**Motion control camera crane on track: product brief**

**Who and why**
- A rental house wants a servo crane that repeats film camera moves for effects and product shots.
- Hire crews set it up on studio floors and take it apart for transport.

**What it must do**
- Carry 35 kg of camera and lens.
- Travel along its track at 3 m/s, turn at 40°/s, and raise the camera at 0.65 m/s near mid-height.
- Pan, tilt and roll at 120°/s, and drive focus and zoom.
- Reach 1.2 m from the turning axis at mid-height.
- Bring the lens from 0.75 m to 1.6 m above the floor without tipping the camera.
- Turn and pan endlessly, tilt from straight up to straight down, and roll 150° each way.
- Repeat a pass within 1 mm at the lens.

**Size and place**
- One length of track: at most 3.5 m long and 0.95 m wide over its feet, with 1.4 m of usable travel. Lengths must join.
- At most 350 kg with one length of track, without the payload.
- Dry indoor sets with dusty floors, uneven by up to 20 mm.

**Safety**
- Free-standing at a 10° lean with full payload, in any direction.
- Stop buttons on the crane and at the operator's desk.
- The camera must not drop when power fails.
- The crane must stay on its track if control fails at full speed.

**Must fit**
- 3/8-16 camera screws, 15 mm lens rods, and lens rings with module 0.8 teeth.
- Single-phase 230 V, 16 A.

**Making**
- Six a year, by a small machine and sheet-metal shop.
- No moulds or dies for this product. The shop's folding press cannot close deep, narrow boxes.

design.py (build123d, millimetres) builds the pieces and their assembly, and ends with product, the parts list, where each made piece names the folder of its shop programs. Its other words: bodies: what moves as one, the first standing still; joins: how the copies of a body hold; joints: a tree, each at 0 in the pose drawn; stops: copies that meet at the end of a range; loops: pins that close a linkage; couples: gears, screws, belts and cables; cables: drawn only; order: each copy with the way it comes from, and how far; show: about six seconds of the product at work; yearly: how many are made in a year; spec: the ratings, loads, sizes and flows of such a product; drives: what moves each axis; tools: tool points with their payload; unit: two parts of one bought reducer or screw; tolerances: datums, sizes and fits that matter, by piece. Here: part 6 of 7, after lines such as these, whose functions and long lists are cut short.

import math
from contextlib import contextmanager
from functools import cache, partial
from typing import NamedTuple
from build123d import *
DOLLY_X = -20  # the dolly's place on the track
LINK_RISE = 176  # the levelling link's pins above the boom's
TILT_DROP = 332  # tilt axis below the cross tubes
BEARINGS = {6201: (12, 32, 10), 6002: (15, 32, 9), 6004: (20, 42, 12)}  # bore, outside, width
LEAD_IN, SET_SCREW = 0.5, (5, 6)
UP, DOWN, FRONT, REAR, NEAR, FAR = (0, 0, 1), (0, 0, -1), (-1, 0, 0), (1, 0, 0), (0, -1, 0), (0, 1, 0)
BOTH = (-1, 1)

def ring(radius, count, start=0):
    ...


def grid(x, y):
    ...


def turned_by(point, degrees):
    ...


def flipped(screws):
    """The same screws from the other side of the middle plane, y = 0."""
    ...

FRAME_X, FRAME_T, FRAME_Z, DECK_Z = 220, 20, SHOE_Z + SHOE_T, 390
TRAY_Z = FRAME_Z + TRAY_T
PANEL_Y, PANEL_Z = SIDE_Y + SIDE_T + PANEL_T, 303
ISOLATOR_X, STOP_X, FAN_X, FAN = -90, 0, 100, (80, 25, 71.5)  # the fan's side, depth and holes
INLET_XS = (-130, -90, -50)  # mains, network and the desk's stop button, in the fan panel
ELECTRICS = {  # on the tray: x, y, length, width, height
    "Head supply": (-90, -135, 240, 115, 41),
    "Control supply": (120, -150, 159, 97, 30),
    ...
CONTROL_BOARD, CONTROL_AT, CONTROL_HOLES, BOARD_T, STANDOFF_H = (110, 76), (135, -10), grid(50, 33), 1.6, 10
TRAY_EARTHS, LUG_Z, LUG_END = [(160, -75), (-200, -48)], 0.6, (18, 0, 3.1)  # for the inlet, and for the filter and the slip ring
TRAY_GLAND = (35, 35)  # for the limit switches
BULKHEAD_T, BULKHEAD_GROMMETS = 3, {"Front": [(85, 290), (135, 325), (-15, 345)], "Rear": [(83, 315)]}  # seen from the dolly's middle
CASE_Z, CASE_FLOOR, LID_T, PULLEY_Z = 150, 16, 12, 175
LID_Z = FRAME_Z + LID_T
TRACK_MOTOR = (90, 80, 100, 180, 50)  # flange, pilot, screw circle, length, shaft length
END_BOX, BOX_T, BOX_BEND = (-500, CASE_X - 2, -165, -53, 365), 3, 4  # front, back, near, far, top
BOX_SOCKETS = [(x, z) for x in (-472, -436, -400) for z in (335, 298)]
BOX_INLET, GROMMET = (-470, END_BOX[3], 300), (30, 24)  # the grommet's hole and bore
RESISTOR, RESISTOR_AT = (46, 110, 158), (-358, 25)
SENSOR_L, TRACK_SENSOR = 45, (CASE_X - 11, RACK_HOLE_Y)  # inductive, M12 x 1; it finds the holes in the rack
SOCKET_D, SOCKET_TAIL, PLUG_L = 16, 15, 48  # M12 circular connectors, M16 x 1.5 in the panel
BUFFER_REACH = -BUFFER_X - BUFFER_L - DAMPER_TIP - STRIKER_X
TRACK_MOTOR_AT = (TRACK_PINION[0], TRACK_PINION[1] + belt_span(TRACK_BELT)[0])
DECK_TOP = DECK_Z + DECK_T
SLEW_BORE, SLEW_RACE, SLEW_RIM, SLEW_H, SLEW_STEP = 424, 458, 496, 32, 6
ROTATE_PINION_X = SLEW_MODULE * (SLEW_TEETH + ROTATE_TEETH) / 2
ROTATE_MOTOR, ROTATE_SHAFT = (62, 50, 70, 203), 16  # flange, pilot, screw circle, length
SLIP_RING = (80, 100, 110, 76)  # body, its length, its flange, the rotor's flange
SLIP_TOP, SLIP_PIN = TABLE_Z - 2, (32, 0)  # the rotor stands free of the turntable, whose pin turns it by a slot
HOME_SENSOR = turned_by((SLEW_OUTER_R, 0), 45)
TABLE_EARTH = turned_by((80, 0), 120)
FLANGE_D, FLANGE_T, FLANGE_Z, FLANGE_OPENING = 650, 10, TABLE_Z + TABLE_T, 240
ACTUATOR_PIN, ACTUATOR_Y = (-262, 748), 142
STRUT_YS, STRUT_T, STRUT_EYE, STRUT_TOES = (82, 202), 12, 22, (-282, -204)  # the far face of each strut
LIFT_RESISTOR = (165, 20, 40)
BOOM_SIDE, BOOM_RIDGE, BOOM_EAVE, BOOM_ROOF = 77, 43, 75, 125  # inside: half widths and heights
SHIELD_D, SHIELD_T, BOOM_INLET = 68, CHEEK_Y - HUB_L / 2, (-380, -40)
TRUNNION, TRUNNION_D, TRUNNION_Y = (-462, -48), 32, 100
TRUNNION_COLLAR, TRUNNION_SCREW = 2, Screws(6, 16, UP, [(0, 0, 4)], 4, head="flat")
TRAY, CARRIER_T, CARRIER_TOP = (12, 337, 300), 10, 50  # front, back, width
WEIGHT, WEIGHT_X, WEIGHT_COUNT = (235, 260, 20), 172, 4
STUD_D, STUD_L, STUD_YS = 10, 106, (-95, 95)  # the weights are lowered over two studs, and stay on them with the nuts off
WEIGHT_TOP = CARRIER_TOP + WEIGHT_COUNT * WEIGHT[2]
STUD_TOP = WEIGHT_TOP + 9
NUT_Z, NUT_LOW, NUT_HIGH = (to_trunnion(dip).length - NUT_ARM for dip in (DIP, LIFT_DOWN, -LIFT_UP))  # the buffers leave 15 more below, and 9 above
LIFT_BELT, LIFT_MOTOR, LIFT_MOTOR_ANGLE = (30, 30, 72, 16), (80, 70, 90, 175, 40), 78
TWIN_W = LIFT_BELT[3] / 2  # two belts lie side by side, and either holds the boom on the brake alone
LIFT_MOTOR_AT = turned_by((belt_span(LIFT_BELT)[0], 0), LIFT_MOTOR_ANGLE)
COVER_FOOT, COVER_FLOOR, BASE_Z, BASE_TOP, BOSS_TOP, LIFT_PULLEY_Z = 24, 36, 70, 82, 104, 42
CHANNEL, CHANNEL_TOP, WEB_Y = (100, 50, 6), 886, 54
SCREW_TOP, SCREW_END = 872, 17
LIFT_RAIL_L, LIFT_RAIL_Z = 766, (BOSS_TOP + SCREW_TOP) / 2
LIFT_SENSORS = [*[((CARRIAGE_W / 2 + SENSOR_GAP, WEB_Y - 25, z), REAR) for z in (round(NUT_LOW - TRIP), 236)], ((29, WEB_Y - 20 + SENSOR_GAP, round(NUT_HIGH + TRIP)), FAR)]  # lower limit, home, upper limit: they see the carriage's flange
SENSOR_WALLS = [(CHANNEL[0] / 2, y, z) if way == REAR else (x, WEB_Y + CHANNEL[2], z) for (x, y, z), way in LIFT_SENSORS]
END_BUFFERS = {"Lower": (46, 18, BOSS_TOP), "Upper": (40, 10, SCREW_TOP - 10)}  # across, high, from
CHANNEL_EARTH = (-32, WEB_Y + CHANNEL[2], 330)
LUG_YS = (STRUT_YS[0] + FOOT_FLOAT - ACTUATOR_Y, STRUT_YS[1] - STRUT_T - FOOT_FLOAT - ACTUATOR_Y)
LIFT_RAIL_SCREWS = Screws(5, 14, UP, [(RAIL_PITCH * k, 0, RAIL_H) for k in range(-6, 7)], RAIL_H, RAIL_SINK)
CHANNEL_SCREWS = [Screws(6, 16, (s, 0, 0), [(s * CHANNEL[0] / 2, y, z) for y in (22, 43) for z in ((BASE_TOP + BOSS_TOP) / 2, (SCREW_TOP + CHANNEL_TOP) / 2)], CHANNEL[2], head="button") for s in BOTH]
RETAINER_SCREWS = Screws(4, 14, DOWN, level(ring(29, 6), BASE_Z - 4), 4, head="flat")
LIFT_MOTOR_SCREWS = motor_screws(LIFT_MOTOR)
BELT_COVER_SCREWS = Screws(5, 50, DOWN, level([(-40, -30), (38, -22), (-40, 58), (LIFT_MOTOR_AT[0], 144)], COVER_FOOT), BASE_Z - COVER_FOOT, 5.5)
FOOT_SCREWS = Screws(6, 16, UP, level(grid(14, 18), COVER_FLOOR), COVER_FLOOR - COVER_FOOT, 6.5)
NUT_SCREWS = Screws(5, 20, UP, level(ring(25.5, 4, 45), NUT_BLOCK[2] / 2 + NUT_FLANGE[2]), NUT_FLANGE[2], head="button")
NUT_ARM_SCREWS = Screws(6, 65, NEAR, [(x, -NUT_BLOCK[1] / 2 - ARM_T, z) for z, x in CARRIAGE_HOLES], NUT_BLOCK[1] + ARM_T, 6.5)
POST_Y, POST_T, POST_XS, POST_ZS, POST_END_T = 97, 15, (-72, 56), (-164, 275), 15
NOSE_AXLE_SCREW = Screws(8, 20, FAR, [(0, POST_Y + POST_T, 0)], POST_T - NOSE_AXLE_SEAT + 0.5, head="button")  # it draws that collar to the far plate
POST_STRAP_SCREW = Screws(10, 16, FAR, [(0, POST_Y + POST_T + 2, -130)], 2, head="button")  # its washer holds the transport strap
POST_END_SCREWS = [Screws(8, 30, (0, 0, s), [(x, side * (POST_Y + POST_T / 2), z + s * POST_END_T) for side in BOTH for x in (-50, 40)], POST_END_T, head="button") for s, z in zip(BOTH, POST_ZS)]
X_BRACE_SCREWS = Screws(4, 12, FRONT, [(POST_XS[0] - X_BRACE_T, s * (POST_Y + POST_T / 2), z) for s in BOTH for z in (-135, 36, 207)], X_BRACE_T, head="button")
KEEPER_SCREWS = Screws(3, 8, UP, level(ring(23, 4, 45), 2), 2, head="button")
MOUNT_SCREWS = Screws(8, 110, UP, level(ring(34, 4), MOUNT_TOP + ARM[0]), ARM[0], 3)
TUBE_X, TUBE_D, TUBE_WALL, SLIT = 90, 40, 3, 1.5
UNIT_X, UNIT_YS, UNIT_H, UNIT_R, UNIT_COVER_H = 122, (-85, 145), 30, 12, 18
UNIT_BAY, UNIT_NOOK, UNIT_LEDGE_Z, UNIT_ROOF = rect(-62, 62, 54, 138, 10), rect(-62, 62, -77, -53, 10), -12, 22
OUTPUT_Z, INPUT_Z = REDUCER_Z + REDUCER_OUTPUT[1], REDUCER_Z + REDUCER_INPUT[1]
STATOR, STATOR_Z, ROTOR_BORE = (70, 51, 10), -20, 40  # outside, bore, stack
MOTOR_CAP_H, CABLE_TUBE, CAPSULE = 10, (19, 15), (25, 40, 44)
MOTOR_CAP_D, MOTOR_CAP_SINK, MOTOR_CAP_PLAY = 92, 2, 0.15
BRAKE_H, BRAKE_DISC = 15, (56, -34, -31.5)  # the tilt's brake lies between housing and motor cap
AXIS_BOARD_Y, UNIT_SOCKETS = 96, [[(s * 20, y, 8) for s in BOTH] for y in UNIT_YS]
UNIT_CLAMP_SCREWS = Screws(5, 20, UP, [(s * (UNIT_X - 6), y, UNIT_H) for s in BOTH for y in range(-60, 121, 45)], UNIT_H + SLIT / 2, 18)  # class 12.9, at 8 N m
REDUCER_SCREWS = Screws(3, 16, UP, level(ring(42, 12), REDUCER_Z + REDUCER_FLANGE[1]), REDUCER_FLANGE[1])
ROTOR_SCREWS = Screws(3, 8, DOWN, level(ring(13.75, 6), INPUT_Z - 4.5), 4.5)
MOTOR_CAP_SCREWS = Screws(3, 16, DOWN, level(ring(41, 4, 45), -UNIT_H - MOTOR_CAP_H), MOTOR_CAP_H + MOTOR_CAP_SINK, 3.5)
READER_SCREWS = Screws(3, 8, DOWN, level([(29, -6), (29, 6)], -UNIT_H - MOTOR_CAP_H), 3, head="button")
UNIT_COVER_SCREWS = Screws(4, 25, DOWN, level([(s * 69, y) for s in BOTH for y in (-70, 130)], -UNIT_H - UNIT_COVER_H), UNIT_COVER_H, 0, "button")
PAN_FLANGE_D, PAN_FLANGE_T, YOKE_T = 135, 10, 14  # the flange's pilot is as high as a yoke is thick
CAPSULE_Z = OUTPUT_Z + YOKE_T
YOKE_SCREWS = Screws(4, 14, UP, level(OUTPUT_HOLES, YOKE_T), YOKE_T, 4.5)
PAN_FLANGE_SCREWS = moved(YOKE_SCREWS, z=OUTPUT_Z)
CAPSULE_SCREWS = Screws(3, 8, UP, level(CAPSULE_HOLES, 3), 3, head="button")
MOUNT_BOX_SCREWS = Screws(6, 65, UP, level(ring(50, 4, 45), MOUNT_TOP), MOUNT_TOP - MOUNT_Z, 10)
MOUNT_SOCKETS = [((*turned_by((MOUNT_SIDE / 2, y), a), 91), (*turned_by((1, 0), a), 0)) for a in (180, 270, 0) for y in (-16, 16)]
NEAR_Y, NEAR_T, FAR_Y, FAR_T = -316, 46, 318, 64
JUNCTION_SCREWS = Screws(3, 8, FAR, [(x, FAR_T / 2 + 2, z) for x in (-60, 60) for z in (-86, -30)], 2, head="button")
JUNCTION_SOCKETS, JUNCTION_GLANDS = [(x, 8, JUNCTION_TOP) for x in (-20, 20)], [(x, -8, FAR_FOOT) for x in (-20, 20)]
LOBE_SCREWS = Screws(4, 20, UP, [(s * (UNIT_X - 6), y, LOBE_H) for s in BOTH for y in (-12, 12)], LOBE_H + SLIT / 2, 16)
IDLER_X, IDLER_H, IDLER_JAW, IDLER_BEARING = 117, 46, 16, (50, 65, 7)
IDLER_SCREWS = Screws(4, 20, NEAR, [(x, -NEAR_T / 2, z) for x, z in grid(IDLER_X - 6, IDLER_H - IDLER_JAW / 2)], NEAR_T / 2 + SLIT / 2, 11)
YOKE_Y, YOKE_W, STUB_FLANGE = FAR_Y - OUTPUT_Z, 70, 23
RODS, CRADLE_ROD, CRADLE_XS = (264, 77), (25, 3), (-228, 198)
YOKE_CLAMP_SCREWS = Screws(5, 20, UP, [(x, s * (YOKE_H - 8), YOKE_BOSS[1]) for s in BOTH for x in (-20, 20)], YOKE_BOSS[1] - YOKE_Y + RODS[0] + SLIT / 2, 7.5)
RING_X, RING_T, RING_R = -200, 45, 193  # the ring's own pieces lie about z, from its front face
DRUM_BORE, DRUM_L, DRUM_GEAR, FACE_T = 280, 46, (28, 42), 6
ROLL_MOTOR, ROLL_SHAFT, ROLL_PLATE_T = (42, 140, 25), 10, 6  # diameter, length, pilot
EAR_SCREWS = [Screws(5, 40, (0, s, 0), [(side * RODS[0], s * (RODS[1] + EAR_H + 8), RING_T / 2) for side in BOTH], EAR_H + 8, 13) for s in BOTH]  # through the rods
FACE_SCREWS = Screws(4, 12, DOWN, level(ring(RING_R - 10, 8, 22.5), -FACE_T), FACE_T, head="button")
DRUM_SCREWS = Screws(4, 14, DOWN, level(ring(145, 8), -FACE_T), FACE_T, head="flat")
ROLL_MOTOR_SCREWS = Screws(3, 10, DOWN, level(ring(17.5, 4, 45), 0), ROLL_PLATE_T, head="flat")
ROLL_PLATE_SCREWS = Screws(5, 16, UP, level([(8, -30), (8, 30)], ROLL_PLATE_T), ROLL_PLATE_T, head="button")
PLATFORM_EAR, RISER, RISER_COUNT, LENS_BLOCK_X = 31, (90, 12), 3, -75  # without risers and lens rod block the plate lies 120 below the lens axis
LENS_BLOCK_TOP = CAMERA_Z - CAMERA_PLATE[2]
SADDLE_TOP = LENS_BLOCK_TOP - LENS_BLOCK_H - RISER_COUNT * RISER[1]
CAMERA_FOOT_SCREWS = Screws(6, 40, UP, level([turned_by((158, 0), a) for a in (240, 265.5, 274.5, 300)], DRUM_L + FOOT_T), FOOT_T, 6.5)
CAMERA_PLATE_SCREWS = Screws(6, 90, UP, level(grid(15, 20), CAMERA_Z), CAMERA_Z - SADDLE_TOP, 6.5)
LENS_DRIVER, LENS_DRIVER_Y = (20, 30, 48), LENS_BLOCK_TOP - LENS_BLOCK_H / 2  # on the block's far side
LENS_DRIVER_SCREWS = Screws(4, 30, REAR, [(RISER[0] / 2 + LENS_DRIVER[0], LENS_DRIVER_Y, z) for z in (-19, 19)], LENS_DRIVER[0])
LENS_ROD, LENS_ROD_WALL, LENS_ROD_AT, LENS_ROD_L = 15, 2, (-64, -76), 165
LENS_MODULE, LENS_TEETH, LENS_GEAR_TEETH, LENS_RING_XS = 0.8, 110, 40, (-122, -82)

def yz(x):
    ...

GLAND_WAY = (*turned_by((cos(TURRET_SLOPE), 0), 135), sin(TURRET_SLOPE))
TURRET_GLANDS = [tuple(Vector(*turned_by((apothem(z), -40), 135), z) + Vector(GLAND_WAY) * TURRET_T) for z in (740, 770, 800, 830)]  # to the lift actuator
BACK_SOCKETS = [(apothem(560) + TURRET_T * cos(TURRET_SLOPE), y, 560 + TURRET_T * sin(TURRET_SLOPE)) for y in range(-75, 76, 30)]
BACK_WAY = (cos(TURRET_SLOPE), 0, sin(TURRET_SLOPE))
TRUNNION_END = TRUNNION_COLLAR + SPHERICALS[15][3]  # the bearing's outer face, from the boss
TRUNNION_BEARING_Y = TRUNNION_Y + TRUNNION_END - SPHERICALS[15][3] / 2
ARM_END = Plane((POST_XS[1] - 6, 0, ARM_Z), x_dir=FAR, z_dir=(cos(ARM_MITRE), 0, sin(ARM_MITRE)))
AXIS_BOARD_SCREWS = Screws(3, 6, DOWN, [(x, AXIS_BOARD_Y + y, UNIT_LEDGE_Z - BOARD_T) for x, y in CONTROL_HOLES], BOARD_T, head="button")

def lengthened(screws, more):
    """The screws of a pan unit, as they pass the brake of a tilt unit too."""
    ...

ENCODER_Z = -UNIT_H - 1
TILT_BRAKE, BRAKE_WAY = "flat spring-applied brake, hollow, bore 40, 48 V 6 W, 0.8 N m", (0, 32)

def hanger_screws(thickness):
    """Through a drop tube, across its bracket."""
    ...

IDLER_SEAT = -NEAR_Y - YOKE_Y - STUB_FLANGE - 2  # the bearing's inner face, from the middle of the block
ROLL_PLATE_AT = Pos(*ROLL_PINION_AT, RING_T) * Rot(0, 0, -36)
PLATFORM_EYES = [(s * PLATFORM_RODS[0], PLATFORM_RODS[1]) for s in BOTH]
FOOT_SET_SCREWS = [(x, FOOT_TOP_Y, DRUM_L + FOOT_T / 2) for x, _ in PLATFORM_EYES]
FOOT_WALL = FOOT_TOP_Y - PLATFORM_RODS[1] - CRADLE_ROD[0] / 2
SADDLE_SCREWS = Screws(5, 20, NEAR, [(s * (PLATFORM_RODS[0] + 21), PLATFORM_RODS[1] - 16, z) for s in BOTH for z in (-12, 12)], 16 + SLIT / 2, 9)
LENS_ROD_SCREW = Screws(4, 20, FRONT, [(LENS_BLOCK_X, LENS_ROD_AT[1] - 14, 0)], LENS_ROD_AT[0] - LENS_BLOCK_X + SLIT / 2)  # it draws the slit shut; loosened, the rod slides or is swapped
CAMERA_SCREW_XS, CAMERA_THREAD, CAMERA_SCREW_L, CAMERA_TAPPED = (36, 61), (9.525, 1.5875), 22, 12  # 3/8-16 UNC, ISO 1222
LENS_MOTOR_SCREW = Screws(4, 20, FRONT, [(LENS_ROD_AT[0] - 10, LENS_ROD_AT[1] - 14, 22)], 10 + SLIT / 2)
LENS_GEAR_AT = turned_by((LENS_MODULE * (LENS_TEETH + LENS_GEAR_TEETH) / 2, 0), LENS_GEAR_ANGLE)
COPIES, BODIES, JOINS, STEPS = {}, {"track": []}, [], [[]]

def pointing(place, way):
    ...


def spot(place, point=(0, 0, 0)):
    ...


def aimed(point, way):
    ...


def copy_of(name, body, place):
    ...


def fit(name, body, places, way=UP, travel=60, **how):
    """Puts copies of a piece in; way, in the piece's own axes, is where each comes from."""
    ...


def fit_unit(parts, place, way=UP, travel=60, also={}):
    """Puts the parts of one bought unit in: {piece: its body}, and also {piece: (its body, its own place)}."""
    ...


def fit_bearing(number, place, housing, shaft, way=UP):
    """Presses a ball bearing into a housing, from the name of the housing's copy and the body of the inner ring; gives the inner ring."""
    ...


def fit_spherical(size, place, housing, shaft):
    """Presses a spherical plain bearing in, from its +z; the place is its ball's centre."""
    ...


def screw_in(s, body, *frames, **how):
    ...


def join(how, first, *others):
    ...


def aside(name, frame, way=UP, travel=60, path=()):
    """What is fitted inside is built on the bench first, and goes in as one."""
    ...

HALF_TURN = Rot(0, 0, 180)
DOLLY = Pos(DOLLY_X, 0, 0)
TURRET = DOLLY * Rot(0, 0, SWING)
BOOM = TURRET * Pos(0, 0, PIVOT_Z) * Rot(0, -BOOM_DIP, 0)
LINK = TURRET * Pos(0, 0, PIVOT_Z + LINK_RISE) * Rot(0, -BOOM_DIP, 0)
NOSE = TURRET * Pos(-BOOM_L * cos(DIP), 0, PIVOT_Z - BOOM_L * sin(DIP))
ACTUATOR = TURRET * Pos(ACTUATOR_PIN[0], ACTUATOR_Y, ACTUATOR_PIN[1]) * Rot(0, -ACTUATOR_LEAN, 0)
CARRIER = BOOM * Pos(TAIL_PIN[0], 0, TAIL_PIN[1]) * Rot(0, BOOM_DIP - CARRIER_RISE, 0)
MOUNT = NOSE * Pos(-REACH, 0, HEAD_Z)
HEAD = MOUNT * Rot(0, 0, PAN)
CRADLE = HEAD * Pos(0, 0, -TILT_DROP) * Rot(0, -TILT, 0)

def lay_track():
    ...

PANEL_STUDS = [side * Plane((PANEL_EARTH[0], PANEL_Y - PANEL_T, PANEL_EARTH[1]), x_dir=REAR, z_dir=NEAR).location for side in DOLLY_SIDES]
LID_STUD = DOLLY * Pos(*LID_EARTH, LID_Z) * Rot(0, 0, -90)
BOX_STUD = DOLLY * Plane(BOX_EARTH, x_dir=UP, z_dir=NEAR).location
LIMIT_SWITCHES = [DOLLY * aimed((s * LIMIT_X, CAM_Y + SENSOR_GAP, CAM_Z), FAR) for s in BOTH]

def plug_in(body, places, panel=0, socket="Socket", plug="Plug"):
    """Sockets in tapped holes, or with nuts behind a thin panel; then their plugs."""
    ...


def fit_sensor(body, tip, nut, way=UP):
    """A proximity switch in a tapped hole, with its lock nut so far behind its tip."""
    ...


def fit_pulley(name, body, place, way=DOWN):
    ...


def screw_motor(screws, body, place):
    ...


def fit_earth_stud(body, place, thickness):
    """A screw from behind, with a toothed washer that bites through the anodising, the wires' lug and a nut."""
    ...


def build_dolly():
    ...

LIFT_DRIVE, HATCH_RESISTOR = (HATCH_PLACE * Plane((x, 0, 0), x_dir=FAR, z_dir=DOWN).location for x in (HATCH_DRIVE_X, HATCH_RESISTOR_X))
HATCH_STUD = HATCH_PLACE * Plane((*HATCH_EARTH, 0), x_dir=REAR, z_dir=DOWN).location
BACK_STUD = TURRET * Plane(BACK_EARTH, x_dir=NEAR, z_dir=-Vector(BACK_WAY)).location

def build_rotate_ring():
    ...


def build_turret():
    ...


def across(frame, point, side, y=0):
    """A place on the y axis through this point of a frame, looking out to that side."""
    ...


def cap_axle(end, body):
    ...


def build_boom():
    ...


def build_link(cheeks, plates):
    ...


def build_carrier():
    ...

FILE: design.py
def load_weights():
    for k in range(WEIGHT_COUNT):
        z = CARRIER_TOP + k * WEIGHT[2]
        place = CARRIER * Pos(WEIGHT_X, 0, z) * Rot(0, 0, 180 * (k == 2))
        with aside(f"weight {k + 1}", CARRIER, path=[(0, 0, STUD_TOP + 1 - z), (0, -330, 0)]):
            join("weld", fit("Counterweight", "carrier", place), fit("Weight handle", "carrier", place * Pos(0, -WEIGHT[1] / 2, WEIGHT[2] / 2), NEAR))
    fit("Dome nut", "carrier", [CARRIER * Pos(WEIGHT_X, y, WEIGHT_TOP) for y in STUD_YS], UP, 20)


NUT = ACTUATOR * Pos(0, 0, NUT_Z)
LIFT_SCREW = ACTUATOR * Rot(0, 0, LIFT_MOTOR_ANGLE)
LIFT_SERVO_AT = ACTUATOR * Pos(*LIFT_MOTOR_AT, BASE_TOP) * Rot(0, 0, 90)
CHANNEL_STUD = ACTUATOR * Plane(CHANNEL_EARTH, x_dir=REAR, z_dir=FAR).location


def on_web(z):
    return ACTUATOR * Plane((0, WEB_Y, z), x_dir=UP, z_dir=NEAR).location


def build_actuator():
    with aside("nut arm", NUT, FAR, 30):
        fit_spherical(15, across(BOOM, TRUNNION, -1, -TRUNNION_BEARING_Y), fit("Nut arm", "lift nut", NUT), "boom")
    keeper = across(BOOM, TRUNNION, 1, TRUNNION_Y + TRUNNION_END)
    fit("Trunnion keeper", "boom", keeper, UP, 20)
    screw_in(TRUNNION_SCREW, "boom", keeper)
    with aside("actuator", ACTUATOR, path=[(-70, 0, 0), (0, 160, 0)]):
        base = fit("Actuator base", "actuator", ACTUATOR)
        outer, thrust = fit_unit({"Thrust bearing outer ring": "actuator", "Thrust bearing inner ring": "lift screw"}, ACTUATOR * Pos(0, 0, BASE_Z), DOWN)
        fit("Thrust retainer", "actuator", ACTUATOR, DOWN)
        screw_in(RETAINER_SCREWS, "actuator", ACTUATOR)
        with aside("lift motor", ACTUATOR, UP, 60):
            turned = LIFT_SERVO_AT * Rot(0, 0, LIFT_MOTOR_ANGLE - 90)
            fit_unit({"Lift motor stator": "actuator"}, LIFT_SERVO_AT, also={"Lift motor rotor": ("lift motor", turned)})
            fit_pulley("Lift motor pulley", "lift motor", turned * Pos(0, 0, LIFT_PULLEY_Z - BASE_TOP))
        screw_motor(LIFT_MOTOR_SCREWS, "actuator", LIFT_SERVO_AT)
        join("glue", base, fit("Lower end buffer", "actuator", ACTUATOR * Pos(0, 0, END_BUFFERS["Lower"][2])))
        with aside("channel", ACTUATOR, UP, 40):
            fit("Actuator channel", "actuator", ACTUATOR)
            fit_earth_stud("actuator", CHANNEL_STUD, CHANNEL[2])
            fit("Lift rail", "actuator", on_web(LIFT_RAIL_Z))
            screw_in(LIFT_RAIL_SCREWS, "actuator", on_web(LIFT_RAIL_Z))
            fit("Lift carriage", "lift nut", on_web(NUT_Z), REAR, 560)
        screw_in([screws.only(lambda x, y, z: z < BOSS_TOP) for screws in CHANNEL_SCREWS], "actuator", ACTUATOR)
        with aside("ball screw", ACTUATOR, UP, 850):
            screw = fit_unit({"Ball screw": "lift screw"}, LIFT_SCREW, also={"Ball nut": ("lift nut", NUT)})[0]
            fit("Nut block", "lift nut", NUT, DOWN, NUT_Z)
            screw_in(NUT_SCREWS, "lift nut", NUT)
        fit("Screw lock nut", "lift screw", LIFT_SCREW * Pos(0, 0, BASE_Z - 6), DOWN, 30)
        fit_pulley("Screw pulley", "lift screw", LIFT_SCREW * Pos(0, 0, LIFT_PULLEY_Z))
        with aside("top block", ACTUATOR, UP, 30):
            top = fit("Actuator top block", "actuator", ACTUATOR)
            steady = fit_bearing(6002, ACTUATOR * Pos(0, 0, SCREW_TOP), top, "lift screw", DOWN)
            join("glue", top, fit("Upper end buffer", "actuator", ACTUATOR * Pos(0, 0, END_BUFFERS["Upper"][2]), DOWN))
        screw_in([screws.only(lambda x, y, z: z > BOSS_TOP) for screws in CHANNEL_SCREWS], "actuator", ACTUATOR)
        fit("Lift belt", "actuator", [LIFT_SCREW * Pos(0, 0, LIFT_PULLEY_Z + TWIN_W / 2 + s * (TWIN_W / 2 + 0.4)) for s in BOTH], in_place="wound")  # endless: they go on together with the screw's pulley
        with aside("belt cover", ACTUATOR, DOWN, 50):
            foot = fit("Actuator foot", "actuator", ACTUATOR)
            for s, y in zip(BOTH, LUG_YS):
                fit_bearing(6002, across(ACTUATOR, (0, 0), s, s * y - BEARINGS[6002][2]), foot, "turret")
            fit("Belt cover", "actuator", ACTUATOR)
            screw_in(FOOT_SCREWS, "actuator", ACTUATOR)
        screw_in(BELT_COVER_SCREWS, "actuator", ACTUATOR)
        for (tip, way), wall in zip(LIFT_SENSORS, SENSOR_WALLS):
            fit_sensor("actuator", ACTUATOR * aimed(tip, way), math.dist(tip, wall))
    end = across(TURRET, ACTUATOR_PIN, 1, STRUT_YS[1])
    fit("Foot axle", "turret", end, DOWN, 150)
    cap_axle(end, "turret")
    screw_in(NUT_ARM_SCREWS, "lift nut", NUT)
    join("press", base, outer)
    join("press", screw, thrust, steady)


def build_post():
    plates = [fit(f"{side} post plate", "nose", NOSE, way, 20) for side, way in (("Near", NEAR), ("Far", FAR))]
    screw_in(NOSE_AXLE_SCREW, "nose", NOSE)
    for screw in (POST_STRAP_SCREW, flipped(POST_STRAP_SCREW)):
        fit("Washer M10", "nose", NOSE * aimed(screw.deep(2)[0], screw.way), UP, 10)
        screw_in(screw, "nose", NOSE)
    fit("Post foot plate", "nose", NOSE, DOWN, 20)
    screw_in(POST_END_SCREWS[0], "nose", NOSE)
    fit("Post brace", "nose", NOSE, FRONT, 20)
    screw_in(X_BRACE_SCREWS, "nose", NOSE)
    return plates


def build_arm():
    keepers = [across(NOSE, (0, LINK_RISE), s, POST_Y + POST_T) for s in BOTH]
    fit("Bearing keeper", "nose", keepers, UP, 20)
    screw_in(KEEPER_SCREWS, "nose", *keepers)
    with aside("arm", NOSE, UP, 30):  # TIG welded
        tube = fit("Arm tube", "nose", NOSE)
        join("weld", tube, fit("Arm foot plate", "nose", NOSE, DOWN), fit("Arm end cap", "nose", NOSE * ARM_END.location), fit("Arm nose", "nose", MOUNT, FRONT))
    screw_in(POST_END_SCREWS[1], "nose", NOSE)


TILT_UNIT = HEAD * Pos(0, FAR_Y, -TILT_DROP) * Rot(90, 0, 0) * HALF_TURN
YOKES = [CRADLE * Pos(0, s * YOKE_Y, 0) * Rot(s * 90, 0, 0) for s in BOTH]
BRACKETS = [HEAD * Pos(0, y, 0) for y in (NEAR_Y, FAR_Y)]
IDLER = HEAD * Pos(0, NEAR_Y, -TILT_DROP)


def on_lens_axis(x):
    """A place across the lens axis: its x is the cradle's y, its y is up, its z points back."""
    return CRADLE * yz(x).location


RING = on_lens_axis(RING_X)
LENS_RINGS = {"zoom": on_lens_axis(LENS_RING_XS[1]), "focus": on_lens_axis(LENS_RING_XS[0])}


def build_unit(axis, unit, output, body, plugged):
    """One drive unit on the head; output is the place of its output flange, on that body."""
    rotor, own, brake = f"{axis} rotor", axis.capitalize(), BRAKE_H * (axis == "tilt")
    lower = unit * Pos(0, 0, -brake)
    housing = fit("Unit housing", "head", unit)
    join("glue", housing, fit("Torque motor stator", "head", unit, DOWN, 30))
    fit_unit({"Reducer housing": "head", "Reducer input shaft": rotor}, unit, also={"Reducer output": (body, output)})
    screw_in(REDUCER_SCREWS, "head", unit)
    with aside(rotor, unit, DOWN, 40):
        hub = fit(f"{own} rotor hub", rotor, unit)
        join("glue", hub, fit("Torque motor rotor", rotor, unit * Pos(0, 0, STATOR_Z - 2), DOWN, 45))
    screw_in(ROTOR_SCREWS, rotor, unit)
    if brake:
        join("glue", hub, fit_unit({"Tilt brake": "head"}, unit, DOWN, 30, also={"Tilt brake disc": (rotor, unit * Pos(0, 0, BRAKE_DISC[1]))})[1])
    join("glue", hub, fit("Encoder ring", rotor, lower * Pos(0, 0, ENCODER_Z), DOWN, 10))
    with aside(f"{axis} motor cap", unit, DOWN, 105):
        cap = fit("Motor cap", "head", lower)
        join("glue", cap, fit(f"{own} cable tube", "head", unit, UP, 30))
        fit("Encoder reader", "head", lower)
        screw_in(READER_SCREWS, "head", lower)
    screw_in(lengthened(MOTOR_CAP_SCREWS, brake), "head", unit)
    sockets = [[unit * aimed(p, way) for p in places] for places, way in zip(UNIT_SOCKETS, (NEAR, FAR))]
    plug_in("head", sockets[plugged])
    fit("Socket", "head", sockets[1 - plugged], UP, 20)
    fit("Axis board", "head", unit * Pos(0, AXIS_BOARD_Y, UNIT_LEDGE_Z) * Rot(0, 180, 0))
    screw_in(AXIS_BOARD_SCREWS, "head", unit)
    fit(f"{own} unit cover", "head", unit, DOWN, 35)
    screw_in(lengthened(UNIT_COVER_SCREWS, brake), "head", unit)


def fit_capsule(place, body, unit):
    fit_unit({"Capsule slip ring stator": body}, place, UP, 40, also={"Capsule slip ring rotor": ("head", unit * Pos(0, 0, CAPSULE_Z))})
    screw_in(CAPSULE_SCREWS, body, place)


def build_roll_ring():
    frame = fit("Roll frame", "cradle", RING)
    outer, inner = fit_unit({"Roll bearing outer ring": "cradle", "Roll bearing inner ring": "drum"}, RING, DOWN, 30)
    join("press", frame, outer)
    join("press", fit("Roll drum", "drum", RING), inner)
    fit("Outer face ring", "cradle", RING, DOWN, 20)
    fit("Inner face ring", "drum", RING, DOWN, 20)
    screw_in(FACE_SCREWS, "cradle", RING)
    screw_in(DRUM_SCREWS, "drum", RING)
    plate = RING * ROLL_PLATE_AT
    with aside("roll motor", plate, UP, 30):
        fit("Roll motor plate", "cradle", plate)
        shaft = fit_unit({"Roll gearmotor": "cradle", "Roll gearmotor shaft": "roll pinion"}, plate)[1]
        screw_in(ROLL_MOTOR_SCREWS, "cradle", plate)
        join("glue", shaft, fit("Roll pinion", "roll pinion", plate * Pos(0, 0, DRUM_GEAR[0] - RING_T), DOWN, 20))  # keyed, with retaining compound
    screw_in(ROLL_PLATE_SCREWS, "cradle", plate)
    foot = fit("Camera foot", "drum", RING)
    screw_in(CAMERA_FOOT_SCREWS, "drum", RING)
    rods = fit("Platform rod", "drum", [RING * Pos(x, y, 0) for x, y in PLATFORM_EYES])
    fit("Set screw M5x6 with thread lock", "drum", [RING * aimed((x, y - FOOT_WALL + SET_SCREW[1], z), FAR) for x, y, z in FOOT_SET_SCREWS], UP, 15)
    saddle = fit("Camera saddle", "drum", on_lens_axis(0), UP, 130)
    screw_in(SADDLE_SCREWS, "drum", on_lens_axis(0))
    for k in range(RISER_COUNT):
        fit("Camera riser", "drum", CRADLE * Pos(0, 0, SADDLE_TOP + k * RISER[1]), UP, 20)
    fit("Lens rod block", "drum", on_lens_axis(0), FAR, 20)
    fit("Lens driver", "drum", on_lens_axis(0), REAR, 20)
    screw_in(LENS_DRIVER_SCREWS, "drum", on_lens_axis(0))
    fit("Camera plate", "drum", CRADLE, UP, 20)
    screw_in(CAMERA_PLATE_SCREWS, "drum", CRADLE)
    join("glue", foot, *rods)
    join("clamp", saddle, *rods)


def build_head():
    with aside("head", MOUNT, DOWN, 30):
        build_unit("pan", HEAD, MOUNT, "nose", 1)
        fit("Pan flange", "nose", MOUNT)
        screw_in(PAN_FLANGE_SCREWS, "nose", MOUNT)
        fit_capsule(MOUNT * Pos(0, 0, CAPSULE_Z), "nose", HEAD)
        fit("Mount box", "nose", MOUNT)
        screw_in(MOUNT_BOX_SCREWS, "nose", MOUNT)
        plug_in("nose", [MOUNT * aimed(at, way) for at, way in MOUNT_SOCKETS])
        cross = fit("Cross tube", "head", [HEAD * Pos(s * TUBE_X, 0, 0) * Rot(-90, 0, 0) for s in BOTH], UP, 520)
        screw_in(UNIT_CLAMP_SCREWS, "head", HEAD)
        join("clamp", "Unit housing-1", *cross)
        drops = []
        for side, place, thickness, way in zip(("Near", "Far"), BRACKETS, (NEAR_T, FAR_T), (NEAR, FAR)):
            hanger = fit(f"{side} bracket", "head", place, way, 80)
            join("clamp", hanger, *cross)
            screw_in(LOBE_SCREWS, "head", place)
            drops.append(fit(f"{side} drop tube", "head", [place * Pos(s * TUBE_X, 0, 0) for s in BOTH], DOWN, 80))
            screw_in(hanger_screws(thickness), "head", place)
            join("glue", hanger, *drops[-1])  # retaining compound takes up the play that the cross screws leave
        plug_in("head", [BRACKETS[1] * Pos(p) for p in JUNCTION_SOCKETS])
        fit("Cable gland", "head", [BRACKETS[1] * aimed(p, DOWN) for p in JUNCTION_GLANDS], UP, 15)
        fit("Junction cover", "head", BRACKETS[1], FAR, 10)
        screw_in(JUNCTION_SCREWS, "head", BRACKETS[1])
        with aside("tilt unit", HEAD, DOWN, 320):
            build_unit("tilt", TILT_UNIT, YOKES[1] * Pos(0, 0, -OUTPUT_Z), "cradle", 0)
            yokes = [fit("Tilt yoke", "cradle", YOKES[1])]
            screw_in(YOKE_SCREWS, "cradle", YOKES[1])
            fit_capsule(YOKES[1] * Pos(0, 0, YOKE_T), "cradle", TILT_UNIT)
        screw_in(UNIT_CLAMP_SCREWS, "head", TILT_UNIT)
        join("clamp", "Unit housing-2", *drops[1])
        with aside("idler", HEAD, DOWN, 320):
            block = fit("Idler block", "head", IDLER)
            _, inner = fit_unit({"Idler bearing outer ring": "head", "Idler bearing inner ring": "cradle"}, across(IDLER, (0, 0), 1, IDLER_SEAT - IDLER_BEARING[2]))
            join("glue", fit("Idler stub", "cradle", YOKES[0]), inner)
            yokes.append(fit("Tilt yoke", "cradle", YOKES[0]))
            screw_in(YOKE_SCREWS, "cradle", YOKES[0])
        screw_in(IDLER_SCREWS, "head", IDLER)
        join("clamp", block, *drops[0])
        with aside("roll ring", CRADLE, FRONT, 330):
            build_roll_ring()
        rods = fit("Cradle rod", "cradle", [on_lens_axis(0) * Pos(y, z, 0) for y, z in grid(*RODS)], UP, 300)
        screw_in(YOKE_CLAMP_SCREWS, "cradle", *YOKES)
        screw_in(EAR_SCREWS, "cradle", RING)
        join("glue", "Roll frame-1", *rods)
        join("clamp", yokes[0], *rods[2:])
        join("clamp", yokes[1], *rods[:2])
    screw_in(MOUNT_SCREWS, "nose", MOUNT)


def load_camera():
    names = [copy_of("Camera", "drum", CRADLE), *[copy_of("Lens ring", body, place) for body, place in LENS_RINGS.items()]]
    STEPS[-1].append({"put": names, "path": [pointing(CRADLE, (0, 0, 10)), pointing(CRADLE, (380, 0, 0))]})
    fit("Camera screw", "drum", [CRADLE * aimed((x, 0, LENS_BLOCK_TOP), DOWN) for x in CAMERA_SCREW_XS], UP, 200)
    rod = fit("Lens rod", "drum", on_lens_axis(0) * Pos(*LENS_ROD_AT, 0), UP, 180)
    screw_in(LENS_ROD_SCREW, "drum", on_lens_axis(0), path=[pointing(CRADLE, (0, -40, 0)), pointing(CRADLE, (380, 0, 0))])
    join("clamp", "Lens rod block-1", rod)
    for body, place in LENS_RINGS.items():
        join("clamp", rod, fit_unit({"Lens motor": "drum"}, place, DOWN, 160, also={"Lens motor gear": (f"{body} gear", place * Pos(*LENS_GEAR_AT, 0))})[0])
        screw_in(LENS_MOTOR_SCREW, "drum", place)


# ================================================================ Cables
SHEATH, VIDEO, GREY, EARTH = "black rubber", "#3f7fd0 plastic", "light grey plastic", "#9ab818 plastic"


def via(body, frame, *points):
    return [(body, Vector(spot(frame, point)), None) for point in points]


def at(body, frame, point, way):
    """A point that a cable passes in this direction."""
    return [(body, Vector(spot(frame, point)), Vector(pointing(frame, way)))]


def smooth(path):
    """Gives each point that has none the direction between its neighbours'."""
    runs = [(b[1] - a[1]).normalized() for a, b in zip(path, path[1:])]
    return [(body, point, way or (before + after).normalized()) for (body, point, way), before, after in zip(path, runs[:1] + runs, runs + runs[-1:])]


def cable(d, path, finish=SHEATH):
    return {"d": d, "finish": finish, "through": [[body, [round(v, 1) for v in point], [round(v, 3) + 0.0 for v in way]] for body, point, way in smooth(path)]}


def strands(path, count, radius):
    """The paths of the cables that lie round this one as a loom."""
    side, stops = Vector(0.1, 0.2, 1), []
    for body, point, way in smooth(path):
        side = (side - way * side.dot(way)).normalized()
        stops.append([(body, point + side * u + way.cross(side) * v, way) for u, v in ring(radius, count)])
    return [list(strand) for strand in zip(*stops)]


def coil(body, frame, radii, pitch, turns):
    """Four points a turn about the frame's z, from its x; the radius runs from the first to the second."""
    steps = round(4 * turns)
    return via(body, frame, *[(*turned_by((radii[0] + (radii[1] - radii[0]) * k / steps, 0), 90 * k), pitch * k / 4) for k in range(steps + 1)])


def out_of_plug(body, frame, socket, way):
    return at(body, frame, Vector(socket) + Vector(way) * PLUG_L, way)


def behind_socket(body, frame, socket, way):
    return at(body, frame, Vector(socket) - Vector(way) * SOCKET_TAIL, -Vector(way))


def backward(path):
    return [(body, point, way and -way) for body, point, way in path[::-1]]

def dolly_cables():
    def terminal(name, along):
        x, y, _, _, height = ELECTRICS[name]
        return at("dolly", DOLLY, (x + along, y, TRAY_Z + height), UP)

    def board(x, y):
        return at("dolly", DOLLY, (CONTROL_AT[0] + x, CONTROL_AT[1] + y, TRAY_Z + STANDOFF_H + BOARD_T), UP)

    def slip_ring(angle, radius=28):
        return at("dolly", DOLLY, (*turned_by((radius, 0), angle), DECK_TOP - SLIP_RING[1]), DOWN)

    def wire(d, start, points, end, finish=SHEATH):
        return cable(d, start + via("dolly", DOLLY, *points) + backward(end), finish)

    on, inlets = partial(at, "dolly", DOLLY), [(-x, -PANEL_Y, PANEL_Z) for x in INLET_XS]
    inlet_lug, lug = (on(Vector(*place, TRAY_Z) + Vector(LUG_END), REAR) for place in TRAY_EARTHS)
    to_drive, to_ring, to_board = ([stop for x in (-9, 12) for stop in on((x - FRAME_X, -y, z), REAR)] for y, z in BULKHEAD_GROMMETS["Front"])
    to_resistor, to_sensor, to_lid = strands(to_board, 3, 4)
    to_rotate = strands([stop for y, z in BULKHEAD_GROMMETS["Rear"] for x in (14, -10) for stop in on((x + FRAME_X, y - 7.5, z), FRONT)], 2, 3.1)
    track_plugs = [on((TRACK_MOTOR_AT[0], TRACK_MOTOR_AT[1] + TRACK_MOTOR[0] / 2 + 18, LID_Z + TRACK_MOTOR[3] - z), FAR) for z in (25, 70)]
    rotate_plugs = [on((ROTATE_PINION_X + ROTATE_MOTOR[0] / 2 + 16, 0, DECK_Z - ROTATE_MOTOR[3] + z), REAR) for z in (25, 65)]
    cables = [
        wire(7, behind_socket("dolly", DOLLY, inlets[0], NEAR), [(115, -120, 320), (62, 10, 340), (-10, 100, 338), (-25, 165, 325)], on((ISOLATOR_X + 21.5, 208, PANEL_Z), REAR)),
        wire(7, on((ISOLATOR_X - 21.5, 208, PANEL_Z), FRONT), [(-180, 198, 300), (-210, 140, 295), (-208, 60, 300)], terminal("Mains filter", -30)),
        wire(3, behind_socket("dolly", DOLLY, (inlets[0][0] + 5, *inlets[0][1:]), NEAR), [(155, -150, 290), (200, -100, 255), (203, -80, 228)], inlet_lug, EARTH),
        wire(3, at("dolly", PANEL_STUDS[0], LUG_END, REAR), [(-100, 200, 268), (-28, 172, 260), (-20, 90, 245), (-32, -20, 228), (-120, -48, 223)], lug, EARTH),
        wire(3, at("dolly", PANEL_STUDS[1], LUG_END, REAR), [(112, -200, 274), (140, -150, 280), (198, -105, 258), (206, -80, 230)], inlet_lug, EARTH),
        wire(3, terminal("Mains filter", -15), [(-172, -8, 282), (-158, -34, 262), (-158, -46, 230)], lug, EARTH),
        wire(3, lug, [(-140, -56, 224), (-60, -48, 232), (-36, -22, 262)], slip_ring(190), EARTH),
        wire(6, terminal("Mains filter", 28), [(-137, 10, 310), (-118, 10, 334)], terminal("Contactor", -15)),
        wire(5, terminal("Mains filter", 8), [(-140, -35, 300), (-40, -105, 305), (40, -140, 290)], terminal("Control supply", -55)),
        wire(6, terminal("Contactor", -7), [(-92, 40, 362), (-85, 95, 380)], terminal("Track servo drive", 40)),
        wire(5, terminal("Contactor", 15), [(-55, 45, 358), (20, 100, 380)], terminal("Servo drive", -60)),
        wire(5, terminal("Contactor", 0), [(-87, -35, 345), (-92, -110, 315)], terminal("Head supply", 0)),
        wire(5, terminal("Contactor", 8), [(-68, -18, 335), (-52, -45, 305), (-40, -42, 272)], slip_ring(225)),
        wire(6, terminal("Head supply", 90), [(-4, -112, 290), (-2, -72, 275), (0, -45, 270)], slip_ring(270)),
        wire(4, terminal("Control supply", 45), [(168, -120, 282), (172, -60, 275)], board(38, -22)),
        wire(5, terminal("Control supply", -15), [(90, -122, 280), (48, -58, 268)], slip_ring(315)),
        wire(4, on((STOP_X, PANEL_Y - 47, PANEL_Z), NEAR), [(12, 120, 300), (45, 72, 305), (85, 62, 305)], terminal("Safety relay", -40), GREY),
        wire(4, behind_socket("dolly", DOLLY, inlets[2], NEAR), [(58, -140, 315), (82, -40, 322), (104, 45, 318)], terminal("Safety relay", -30), GREY),
        wire(3, terminal("Safety relay", -18), [(120, 72, 335), (104, 86, 368)], terminal("Servo drive", -20), GREY),
        wire(3, terminal("Safety relay", 0), [(136, 48, 298), (112, 26, 275)], board(-36, 26)),
        wire(3, board(-22, 26), [(98, 28, 268), (60, 50, 262), (20, 58, 258), (-35, 40, 255)], on((-62.5, 30, 255), REAR)),
        wire(4, terminal("Head supply", -100), [(-196, -100, 285), (-208, -30, 268), (-208, 40, 278), (-192, 63, 278)], terminal("Shunt regulator", -20)),
        wire(3, at("dolly", LID_STUD, LUG_END, REAR), [(-404, -28, 240), (-372, -42, 270), (-310, -30, 325)], lug + via("dolly", DOLLY, (-150, -40, 240), (-140, -32, 300), (-170, 0, 338)) + backward(to_lid), EARTH),
        wire(3, board(22, -26), [(140, -70, 268), (40, -192, 285), (-30, -208, 290)], on((-FAN_X + FAN[0] / 2, -212, 290), REAR)),
        wire(5, behind_socket("dolly", DOLLY, inlets[1], NEAR), [(95, -150, 300), (125, -75, 280)], board(2, -26), VIDEO),
        wire(4, board(-8, 26), [(128, 24, 300), (128, 60, 350), (124, 95, 374)], terminal("Servo drive", 0), GREY),
        wire(4, terminal("Servo drive", -40), [(55, 140, 378), (-35, 140, 378)], terminal("Track servo drive", 62), GREY),
        wire(5, board(-44, 0), [(78, -8, 262), (48, -3, 268)], slip_ring(0), GREY),
        wire(3, on((*TRACK_SENSOR, CASE_Z - 8 + SENSOR_L), UP), [(*TRACK_SENSOR, LID_Z + 6), (-252, 8, 315)], board(-32, -26) + via("dolly", DOLLY, (88, -44, 256), (30, -62, 250), (-110, -58, 268), (-175, -15, 325)) + backward(to_sensor), GREY),
        wire(3, on((*HOME_SENSOR, DECK_TOP + SLEW_STEP - 1.5 - SENSOR_L), DOWN), [(185, 178, 315), (209, 150, 280), (205, 60, 265), (186, 26, 262)], board(34, 26), GREY),
        wire(5, on((RESISTOR_AT[0] + RESISTOR[0] / 2, RESISTOR_AT[1], 350), REAR) + to_resistor, [(-165, 55, 370), (-140, 105, 380)], terminal("Track servo drive", -15), GREY),
    ]
    through_tray = strands([stop for z in (FRAME_Z - 22, TRAY_Z + 10) for stop in on((*TRAY_GLAND, z), UP)] + via("dolly", DOLLY, (10, 62, 290), (-18, 85, 360)), 2, 1.5)
    for s, switch, strand in zip(BOTH, LIMIT_SWITCHES, through_tray):
        under = via("dolly", DOLLY, (s * 240, -200, 145), (s * 200, -175, 148), (TRAY_GLAND[0] + s * 50, -20, 176))
        cables.append(wire(2.5, at("dolly", switch, (0, 0, SENSOR_L), UP) + under + strand, [], terminal("Track servo drive", 70 + 3 * s), GREY))
    to_box = via("dolly", DOLLY, (-556, 100, 365), (-535, 40, 335), (-478, -5, 303)) + on(BOX_INLET, NEAR) + via("dolly", DOLLY, (-440, -98, 282), (-330, -88, 280)) + to_drive + via("dolly", DOLLY, (-178, -55, 315), (-188, 5, 368), (-195, 70, 378))
    for k, strand in enumerate(strands(to_box, 2, 4.5)):
        cables.append(wire(8 - 2 * k, track_plugs[k] + via("dolly", DOLLY, (-450, 245, 385 - 60 * k), (-530, 200, 380 - 40 * k)) + strand, [], terminal("Track servo drive", -45 - 20 * k), (SHEATH, VIDEO)[k]))
        cables.append(wire(6, rotate_plugs[k] + via("dolly", DOLLY, (358, 30, 218 + 40 * k), (325, 64, 250 + 35 * k)) + to_rotate[1 - k], [(180 - 14 * k, 80, 356 + 8 * k)], terminal("Servo drive", 50 - 20 * k)))
    inside = strands(via("dolly", DOLLY, (-340, -122, 325)) + to_ring + via("dolly", DOLLY, (-130, -95, 295), (-55, -30, 255)), len(BOX_SOCKETS), 3.2)
    cables.append(wire(3, at("dolly", BOX_STUD, LUG_END, REAR) + via("dolly", DOLLY, (-288, -78, 332), (-272, -115, 334)) + to_ring, [(-170, -110, 300), (-150, -62, 240)], lug, EARTH))
    trailing = via("dolly", DOLLY, (235, -385, 315), (245, -435, 250), (225, -500, 131), (250, -565, 30), (320, -630, 12), (420, -670, 12))
    outside = strands(via("dolly", DOLLY, (-262, -378, 275), (-60, -350, 245), (110, -350, 290)) + trailing, len(BOX_SOCKETS) + len(inlets), 8)
    for k, (x, z) in enumerate(BOX_SOCKETS):
        socket, spare = (x, END_BOX[2], z), DOLLY * Plane((-352, -292, 362), x_dir=DOWN, z_dir=(-0.6, -0.8, 0)).location * Pos(0, 0, 7 * k - 18)
        cables.append(wire(3, behind_socket("dolly", DOLLY, socket, NEAR) + inside[k], [], slip_ring(60 * k, 12), GREY))
        cables.append(cable(6, out_of_plug("dolly", DOLLY, socket, NEAR) + coil("dolly", spare, (100 - 9 * k, 80 - 6 * k), 1.5, 2) + outside[k], (SHEATH, GREY, VIDEO, VIDEO, GREY, VIDEO)[k]))
    return cables + [cable(d, out_of_plug("dolly", DOLLY, inlet, NEAR) + strand[3:], finish) for inlet, strand, d, finish in zip(inlets, outside[len(BOX_SOCKETS) :], (8, 6, 5), (SHEATH, VIDEO, SHEATH))]


def turret_cables():
    on, through = partial(at, "turret", TURRET), partial(via, "turret", TURRET)

    def rotor(k):
        place = turned_by((15, 0), 40 * k - 135)
        return on((*place, SLIP_TOP), UP) + on((*place, FLANGE_Z + 15), UP)

    def lift_drive(along):
        return at("turret", LIFT_DRIVE, (along, 0, ELECTRICS["Servo drive"][4]), UP)

    def gland(k):
        return [stop for out in (-14, 24) for stop in on(Vector(TURRET_GLANDS[k]) + Vector(GLAND_WAY) * out, GLAND_WAY)]

    lug = on(Vector(*TABLE_EARTH, FLANGE_Z) + Vector(LUG_END), REAR)
    cables = [cable(d, rotor(k) + through((x, -75, 560), (x, -50, z)) + backward(lift_drive(place)), finish) for d, k, x, z, place, finish in ((6, 0, -20, 610, -55, SHEATH), (4, 8, -40, 645, -20, GREY))]  # slack, to draw the hatch out
    cables.append(cable(3, on((0, 0, SLIP_TOP), UP) + on((0, 0, FLANGE_Z + 15), UP) + through((6, 22, 498), (6, 55, 472)) + backward(lug), EARTH))
    cables.append(cable(3, lug + through((20, 75, 474), (120, 5, 490), (225, -8, 502)) + backward(at("turret", BACK_STUD, LUG_END, REAR)), EARTH))
    cables.append(cable(3, lug + through((-8, 50, 490), (-58, -10, 620), (-62, 120, 770), (-35, 185, 778)) + backward(at("turret", HATCH_STUD, LUG_END, REAR)), EARTH))
    cables.append(cable(4, lift_drive(-70) + through((-5, 62, 572), (-40, 150, 572)) + backward(at("turret", HATCH_RESISTOR, (-LIFT_RESISTOR[0] / 2, 0, 30), FRONT))))
    along = partial(via, "actuator", ACTUATOR)
    for k, z in enumerate((70, 25)):
        plug = at("actuator", LIFT_SERVO_AT, (LIFT_MOTOR[0] / 2 + 18, 0, LIFT_MOTOR[3] - z), FRONT)
        outside = through((-165, 245, 748 + 25 * k)) + along((62, 178 + 10 * k, 45), (25, 195 + 14 * k, 160 + 40 * k))
        cables.append(cable(6, lift_drive(20 + 35 * k) + through((-18, 25 + 8 * k, 690 + 35 * k), (-58, 55 + 8 * k, 715 + 32 * k)) + gland(k) + outside + plug))
    lower, home, upper = (at("actuator", ACTUATOR, Vector(tip) + Vector(way) * SENSOR_L, -Vector(way)) for tip, way in LIFT_SENSORS)
    to_sensors = strands(through((-68, 85, 780)) + gland(2) + along((98, 78, 62), (80, 72, 100)), 3, 1.5)
    cables.append(cable(2.5, lift_drive(66) + through((-20, 45, 750)) + to_sensors[0] + along((90, 45, 128)) + lower, GREY))
    cables.append(cable(2.5, rotor(7) + through((-50, 10, 680)) + to_sensors[1] + along((70, 62, 170), (88, 42, 226)) + home, GREY))
    cables.append(cable(2.5, lift_drive(72) + through((-20, 45, 758)) + to_sensors[2] + along((67, 74, 250), (46, 68, 345), (40, 68, 640), (31, 92, 808), (29, 100, 834)) + upper, GREY))
    earth = along((100, 84, 85), (74, 84, 130), (66, 82, 265), (30, 68, 322)) + at("actuator", CHANNEL_STUD, LUG_END, FRONT)
    cables.append(cable(4, lug + through((5, 55, 490), (-55, 30, 600), (-60, 30, 750), (-70, 90, 812)) + gland(3) + earth, EARTH))
    behind = through((228, -205, 645), (135, -195, 760), (108, -172, 930))
    arm = via("nose", NOSE, (82, -122, 225), (52, -104, 315), (0, -72, 346), (-90, -63, 346), (-212, -62, 342), (-400, -62, 346))
    loom = behind + through((112, -146, 1110), (70, -146, 1165), (-20, -130, 1178), (-120, -120, 1185)) + via("boom", BOOM, (-270, -108, -105), (-355, -62, -122)) + at("boom", BOOM, (*BOOM_INLET, -BOOM_EAVE), UP)
    loom += via("boom", BOOM, (-400, -24, -8), (-462, 0, 20), (-740, 0, -15), (-805, 0, -45), (-835, -10, -120), (-790, -55, -195), (-725, -118, -145)) + via("nose", NOSE, (148, -128, -36), (122, -124, 97)) + arm
    video = [(body, point + Vector(0, -14, 6), way) for body, point, way in behind] + through((62, -170, 1122), (-33, -182, 1115), (-98, -200, 1022), (-172, -210, 952), (-250, -190, 1035))
    video += via("link", LINK, (-292, -112, -110), (-339, -96, 63), (-415, -96, 101), (-536, -96, 84), (-587, -98, 8), (-619, -102, -95), (-671, -112, -112)) + [(body, point + Vector(0, -10, 12), way) for body, point, way in arm]
    lines = strands(video, 2, 3.5) + strands(loom, 4, 4.5)
    arrivals = [[(-89, -40, 183), (-150, 8, 150)], [(-10, -80, 180), (-20, -150, 135)], [(-60, -68, 166), (-148, -28, 135)], [(50, -85, 165), (20, -150, 130)], [(112, -66, 140), (128, -40, 100)], [(128, -68, 150), (165, -52, 104), (152, 6, 92)]]
    for k, (socket, line, arrival, mount) in enumerate(zip(BACK_SOCKETS, lines, arrivals, [MOUNT_SOCKETS[n] for n in (0, 2, 1, 3, 4, 5)])):
        turn = through((318 + 6 * k, socket[1] - 35, 572 - 5 * k), (305 + 3 * k, -150 - 2 * k, 585 - 5 * k))
        cables.append(cable(4, rotor(k + 1) + through((70, socket[1] / 2, 525)) + backward(behind_socket("turret", TURRET, socket, BACK_WAY)), GREY))
        cables.append(cable(6, out_of_plug("turret", TURRET, socket, BACK_WAY) + turn + line + via("nose", MOUNT, *arrival) + backward(out_of_plug("nose", MOUNT, *mount)), VIDEO if k < 2 else SHEATH))
        cables.append(cable(3, behind_socket("nose", MOUNT, *mount) + at("nose", MOUNT, Vector(*mount[0][:2]).normalized() * CAPSULE[0] / 2 + Vector(0, 0, 86), -Vector(*mount[0][:2]).normalized()), GREY))
    return cables


def head_cables():
    cables = []
    for unit, brake in ((HEAD, 0), (TILT_UNIT, BRAKE_H)):
        on, through = partial(at, "head", unit), partial(via, "head", unit)
        floor, reader = 5.5 - UNIT_H - UNIT_COVER_H - brake, unit * Pos(0, 0, -brake)

        def board(x, y):
            return at("head", unit, (x, AXIS_BOARD_Y + y, UNIT_LEDGE_Z - BOARD_T), UP)

        leads = on((*BRAKE_WAY, STATOR_Z - 5), DOWN) + on((*BRAKE_WAY, -UNIT_H - brake), DOWN) if brake else on((0, 28, STATOR_Z - 5), DOWN)
        cables.append(cable(4, on((0, -3, CAPSULE_Z - 26), DOWN) + on((0, -5, floor + 12), DOWN) + on((-3, 7, floor), (-0.4, 1, 0)) + on((-20, 52, floor), (-0.2, 1, 0)) + board(-24, -26)))
        cables.append(cable(3, leads + on((0, 28, floor + 7), DOWN) + on((0, 37, floor), FAR) + on((0, 52, floor), FAR) + board(0, -26), "red plastic"))
        cables.append(cable(2, at("head", reader, (24, 9.5, -34), FAR) + via("head", reader, (15, 19, -34), (4, 23, -35.5), (3, 29, -41)) + on((7, 38, floor), (0.6, 1, 0)) + on((19, 54, floor), (0.5, 1, 0)) + board(24, -26), GREY))
        if brake:
            cables.append(cable(2, on((0, MOTOR_CAP_D / 2, -38), FAR) + through((10, 60, -44), (40, 70, -42)) + board(49, -12), "red plastic"))
        for s, front, back in zip(BOTH, *UNIT_SOCKETS):  # power and bus pass through each unit, from one pair of sockets to the other
            cables.append(cable(3, behind_socket("head", unit, front, NEAR) + through((s * 26, -59, -8), (s * 42, -56, -32), (s * 54, -20, -39), (s * 53, 45, -38)) + board(s * 42, -20)))
            cables.append(cable(4, behind_socket("head", unit, back, FAR) + through((s * 28, 110, 10), (s * 50, 100, 8)) + on((s * 60, 96, UNIT_LEDGE_Z), DOWN) + through((s * 46, 96, -38)) + board(s * 30, 0)))
    junction = BRACKETS[1]
    for k, s in enumerate(BOTH):
        outlet, inlet = UNIT_SOCKETS[1][k], UNIT_SOCKETS[0][1 - k]
        cables.append(cable(6, out_of_plug("head", HEAD, outlet, FAR) + via("head", HEAD, (outlet[0], 232, 45), (outlet[0], 285, 98)) + backward(out_of_plug("head", junction, JUNCTION_SOCKETS[k], UP))))
        drop = [stop for z in (12, -22) for stop in at("head", junction, Vector(JUNCTION_GLANDS[k]) + Vector(0, 0, z), DOWN)]
        cables.append(cable(6, behind_socket("head", junction, JUNCTION_SOCKETS[k], UP) + drop + backward(out_of_plug("head", TILT_UNIT, inlet, NEAR))))
    on, through, capsule_y = partial(at, "cradle", CRADLE), partial(via, "cradle", CRADLE), YOKE_Y - YOKE_T - CAPSULE[1]
    motor_end = at("cradle", RING * ROLL_PLATE_AT, (0, 0, ROLL_PLATE_T + ROLL_MOTOR[1]), DOWN)
    cables.append(cable(5, on((0, capsule_y, -5), NEAR) + through((15, 195, -35), (22, 170, -95)) + motor_end))
    spiral = coil("cradle", CRADLE * Plane((-243, 240, 112), x_dir=FAR, z_dir=DOWN).location, (11, 11), 12, 23)  # inside the drop tubes, and tied up short, it turns over with the cradle
    lead = on((0, capsule_y, 5), NEAR) + through((-25, 205, 45), (-95, 212, 125), (-170, 222, 142), (-222, 232, 132)) + spiral + through((-235, 245, -188), (-180, 245, -205), (-125, 235, -155), (-90, 200, -40))
    x, z = RISER[0] / 2 + LENS_DRIVER[0], LENS_DRIVER_Y
    cables.append(cable(3.5, lead + via("drum", CRADLE, (-20, 120, -50)) + at("drum", CRADLE, (0, x, z), NEAR)))
    cables.append(cable(4, at("drum", CRADLE, (LENS_DRIVER[2] / 2, x - 10, z), REAR) + via("drum", CRADLE, (48, 80, -74), (45, 95, -30)) + at("drum", CRADLE, (30, 62, 0), NEAR)))
    for k, ring_x in enumerate(LENS_RING_XS):
        outlet = at("drum", CRADLE, (-LENS_DRIVER[2] / 2, x - 6 - 8 * k, z), FRONT)
        cables.append(cable(4, outlet + via("drum", CRADLE, (ring_x + 34, 20, -72)) + at("drum", CRADLE, (ring_x + 22, LENS_ROD_AT[0] + 17, -55), NEAR)))
    return cables


def build():
    lay_track()
    build_dolly()
    build_rotate_ring()
    build_turret()
    cheeks = build_boom()
    build_actuator()
    build_link(cheeks, build_post())
    build_carrier()
    build_arm()
    build_head()
    load_weights()
    load_camera()


build()


def hinge(name, on, moves, place, axis=UP, point=(0, 0, 0), **more):
    return {"name": name, "type": "hinge", "on": on, "moves": moves, "at": spot(place, point), "axis": pointing(place, axis), **more}


def loop(first, second, place, point):
    return {"between": [first, second], "at": spot(place, point), "axis": pointing(place, FAR)}


TRAVEL = [-BUFFER_REACH - DOLLY_X, BUFFER_REACH - DOLLY_X]
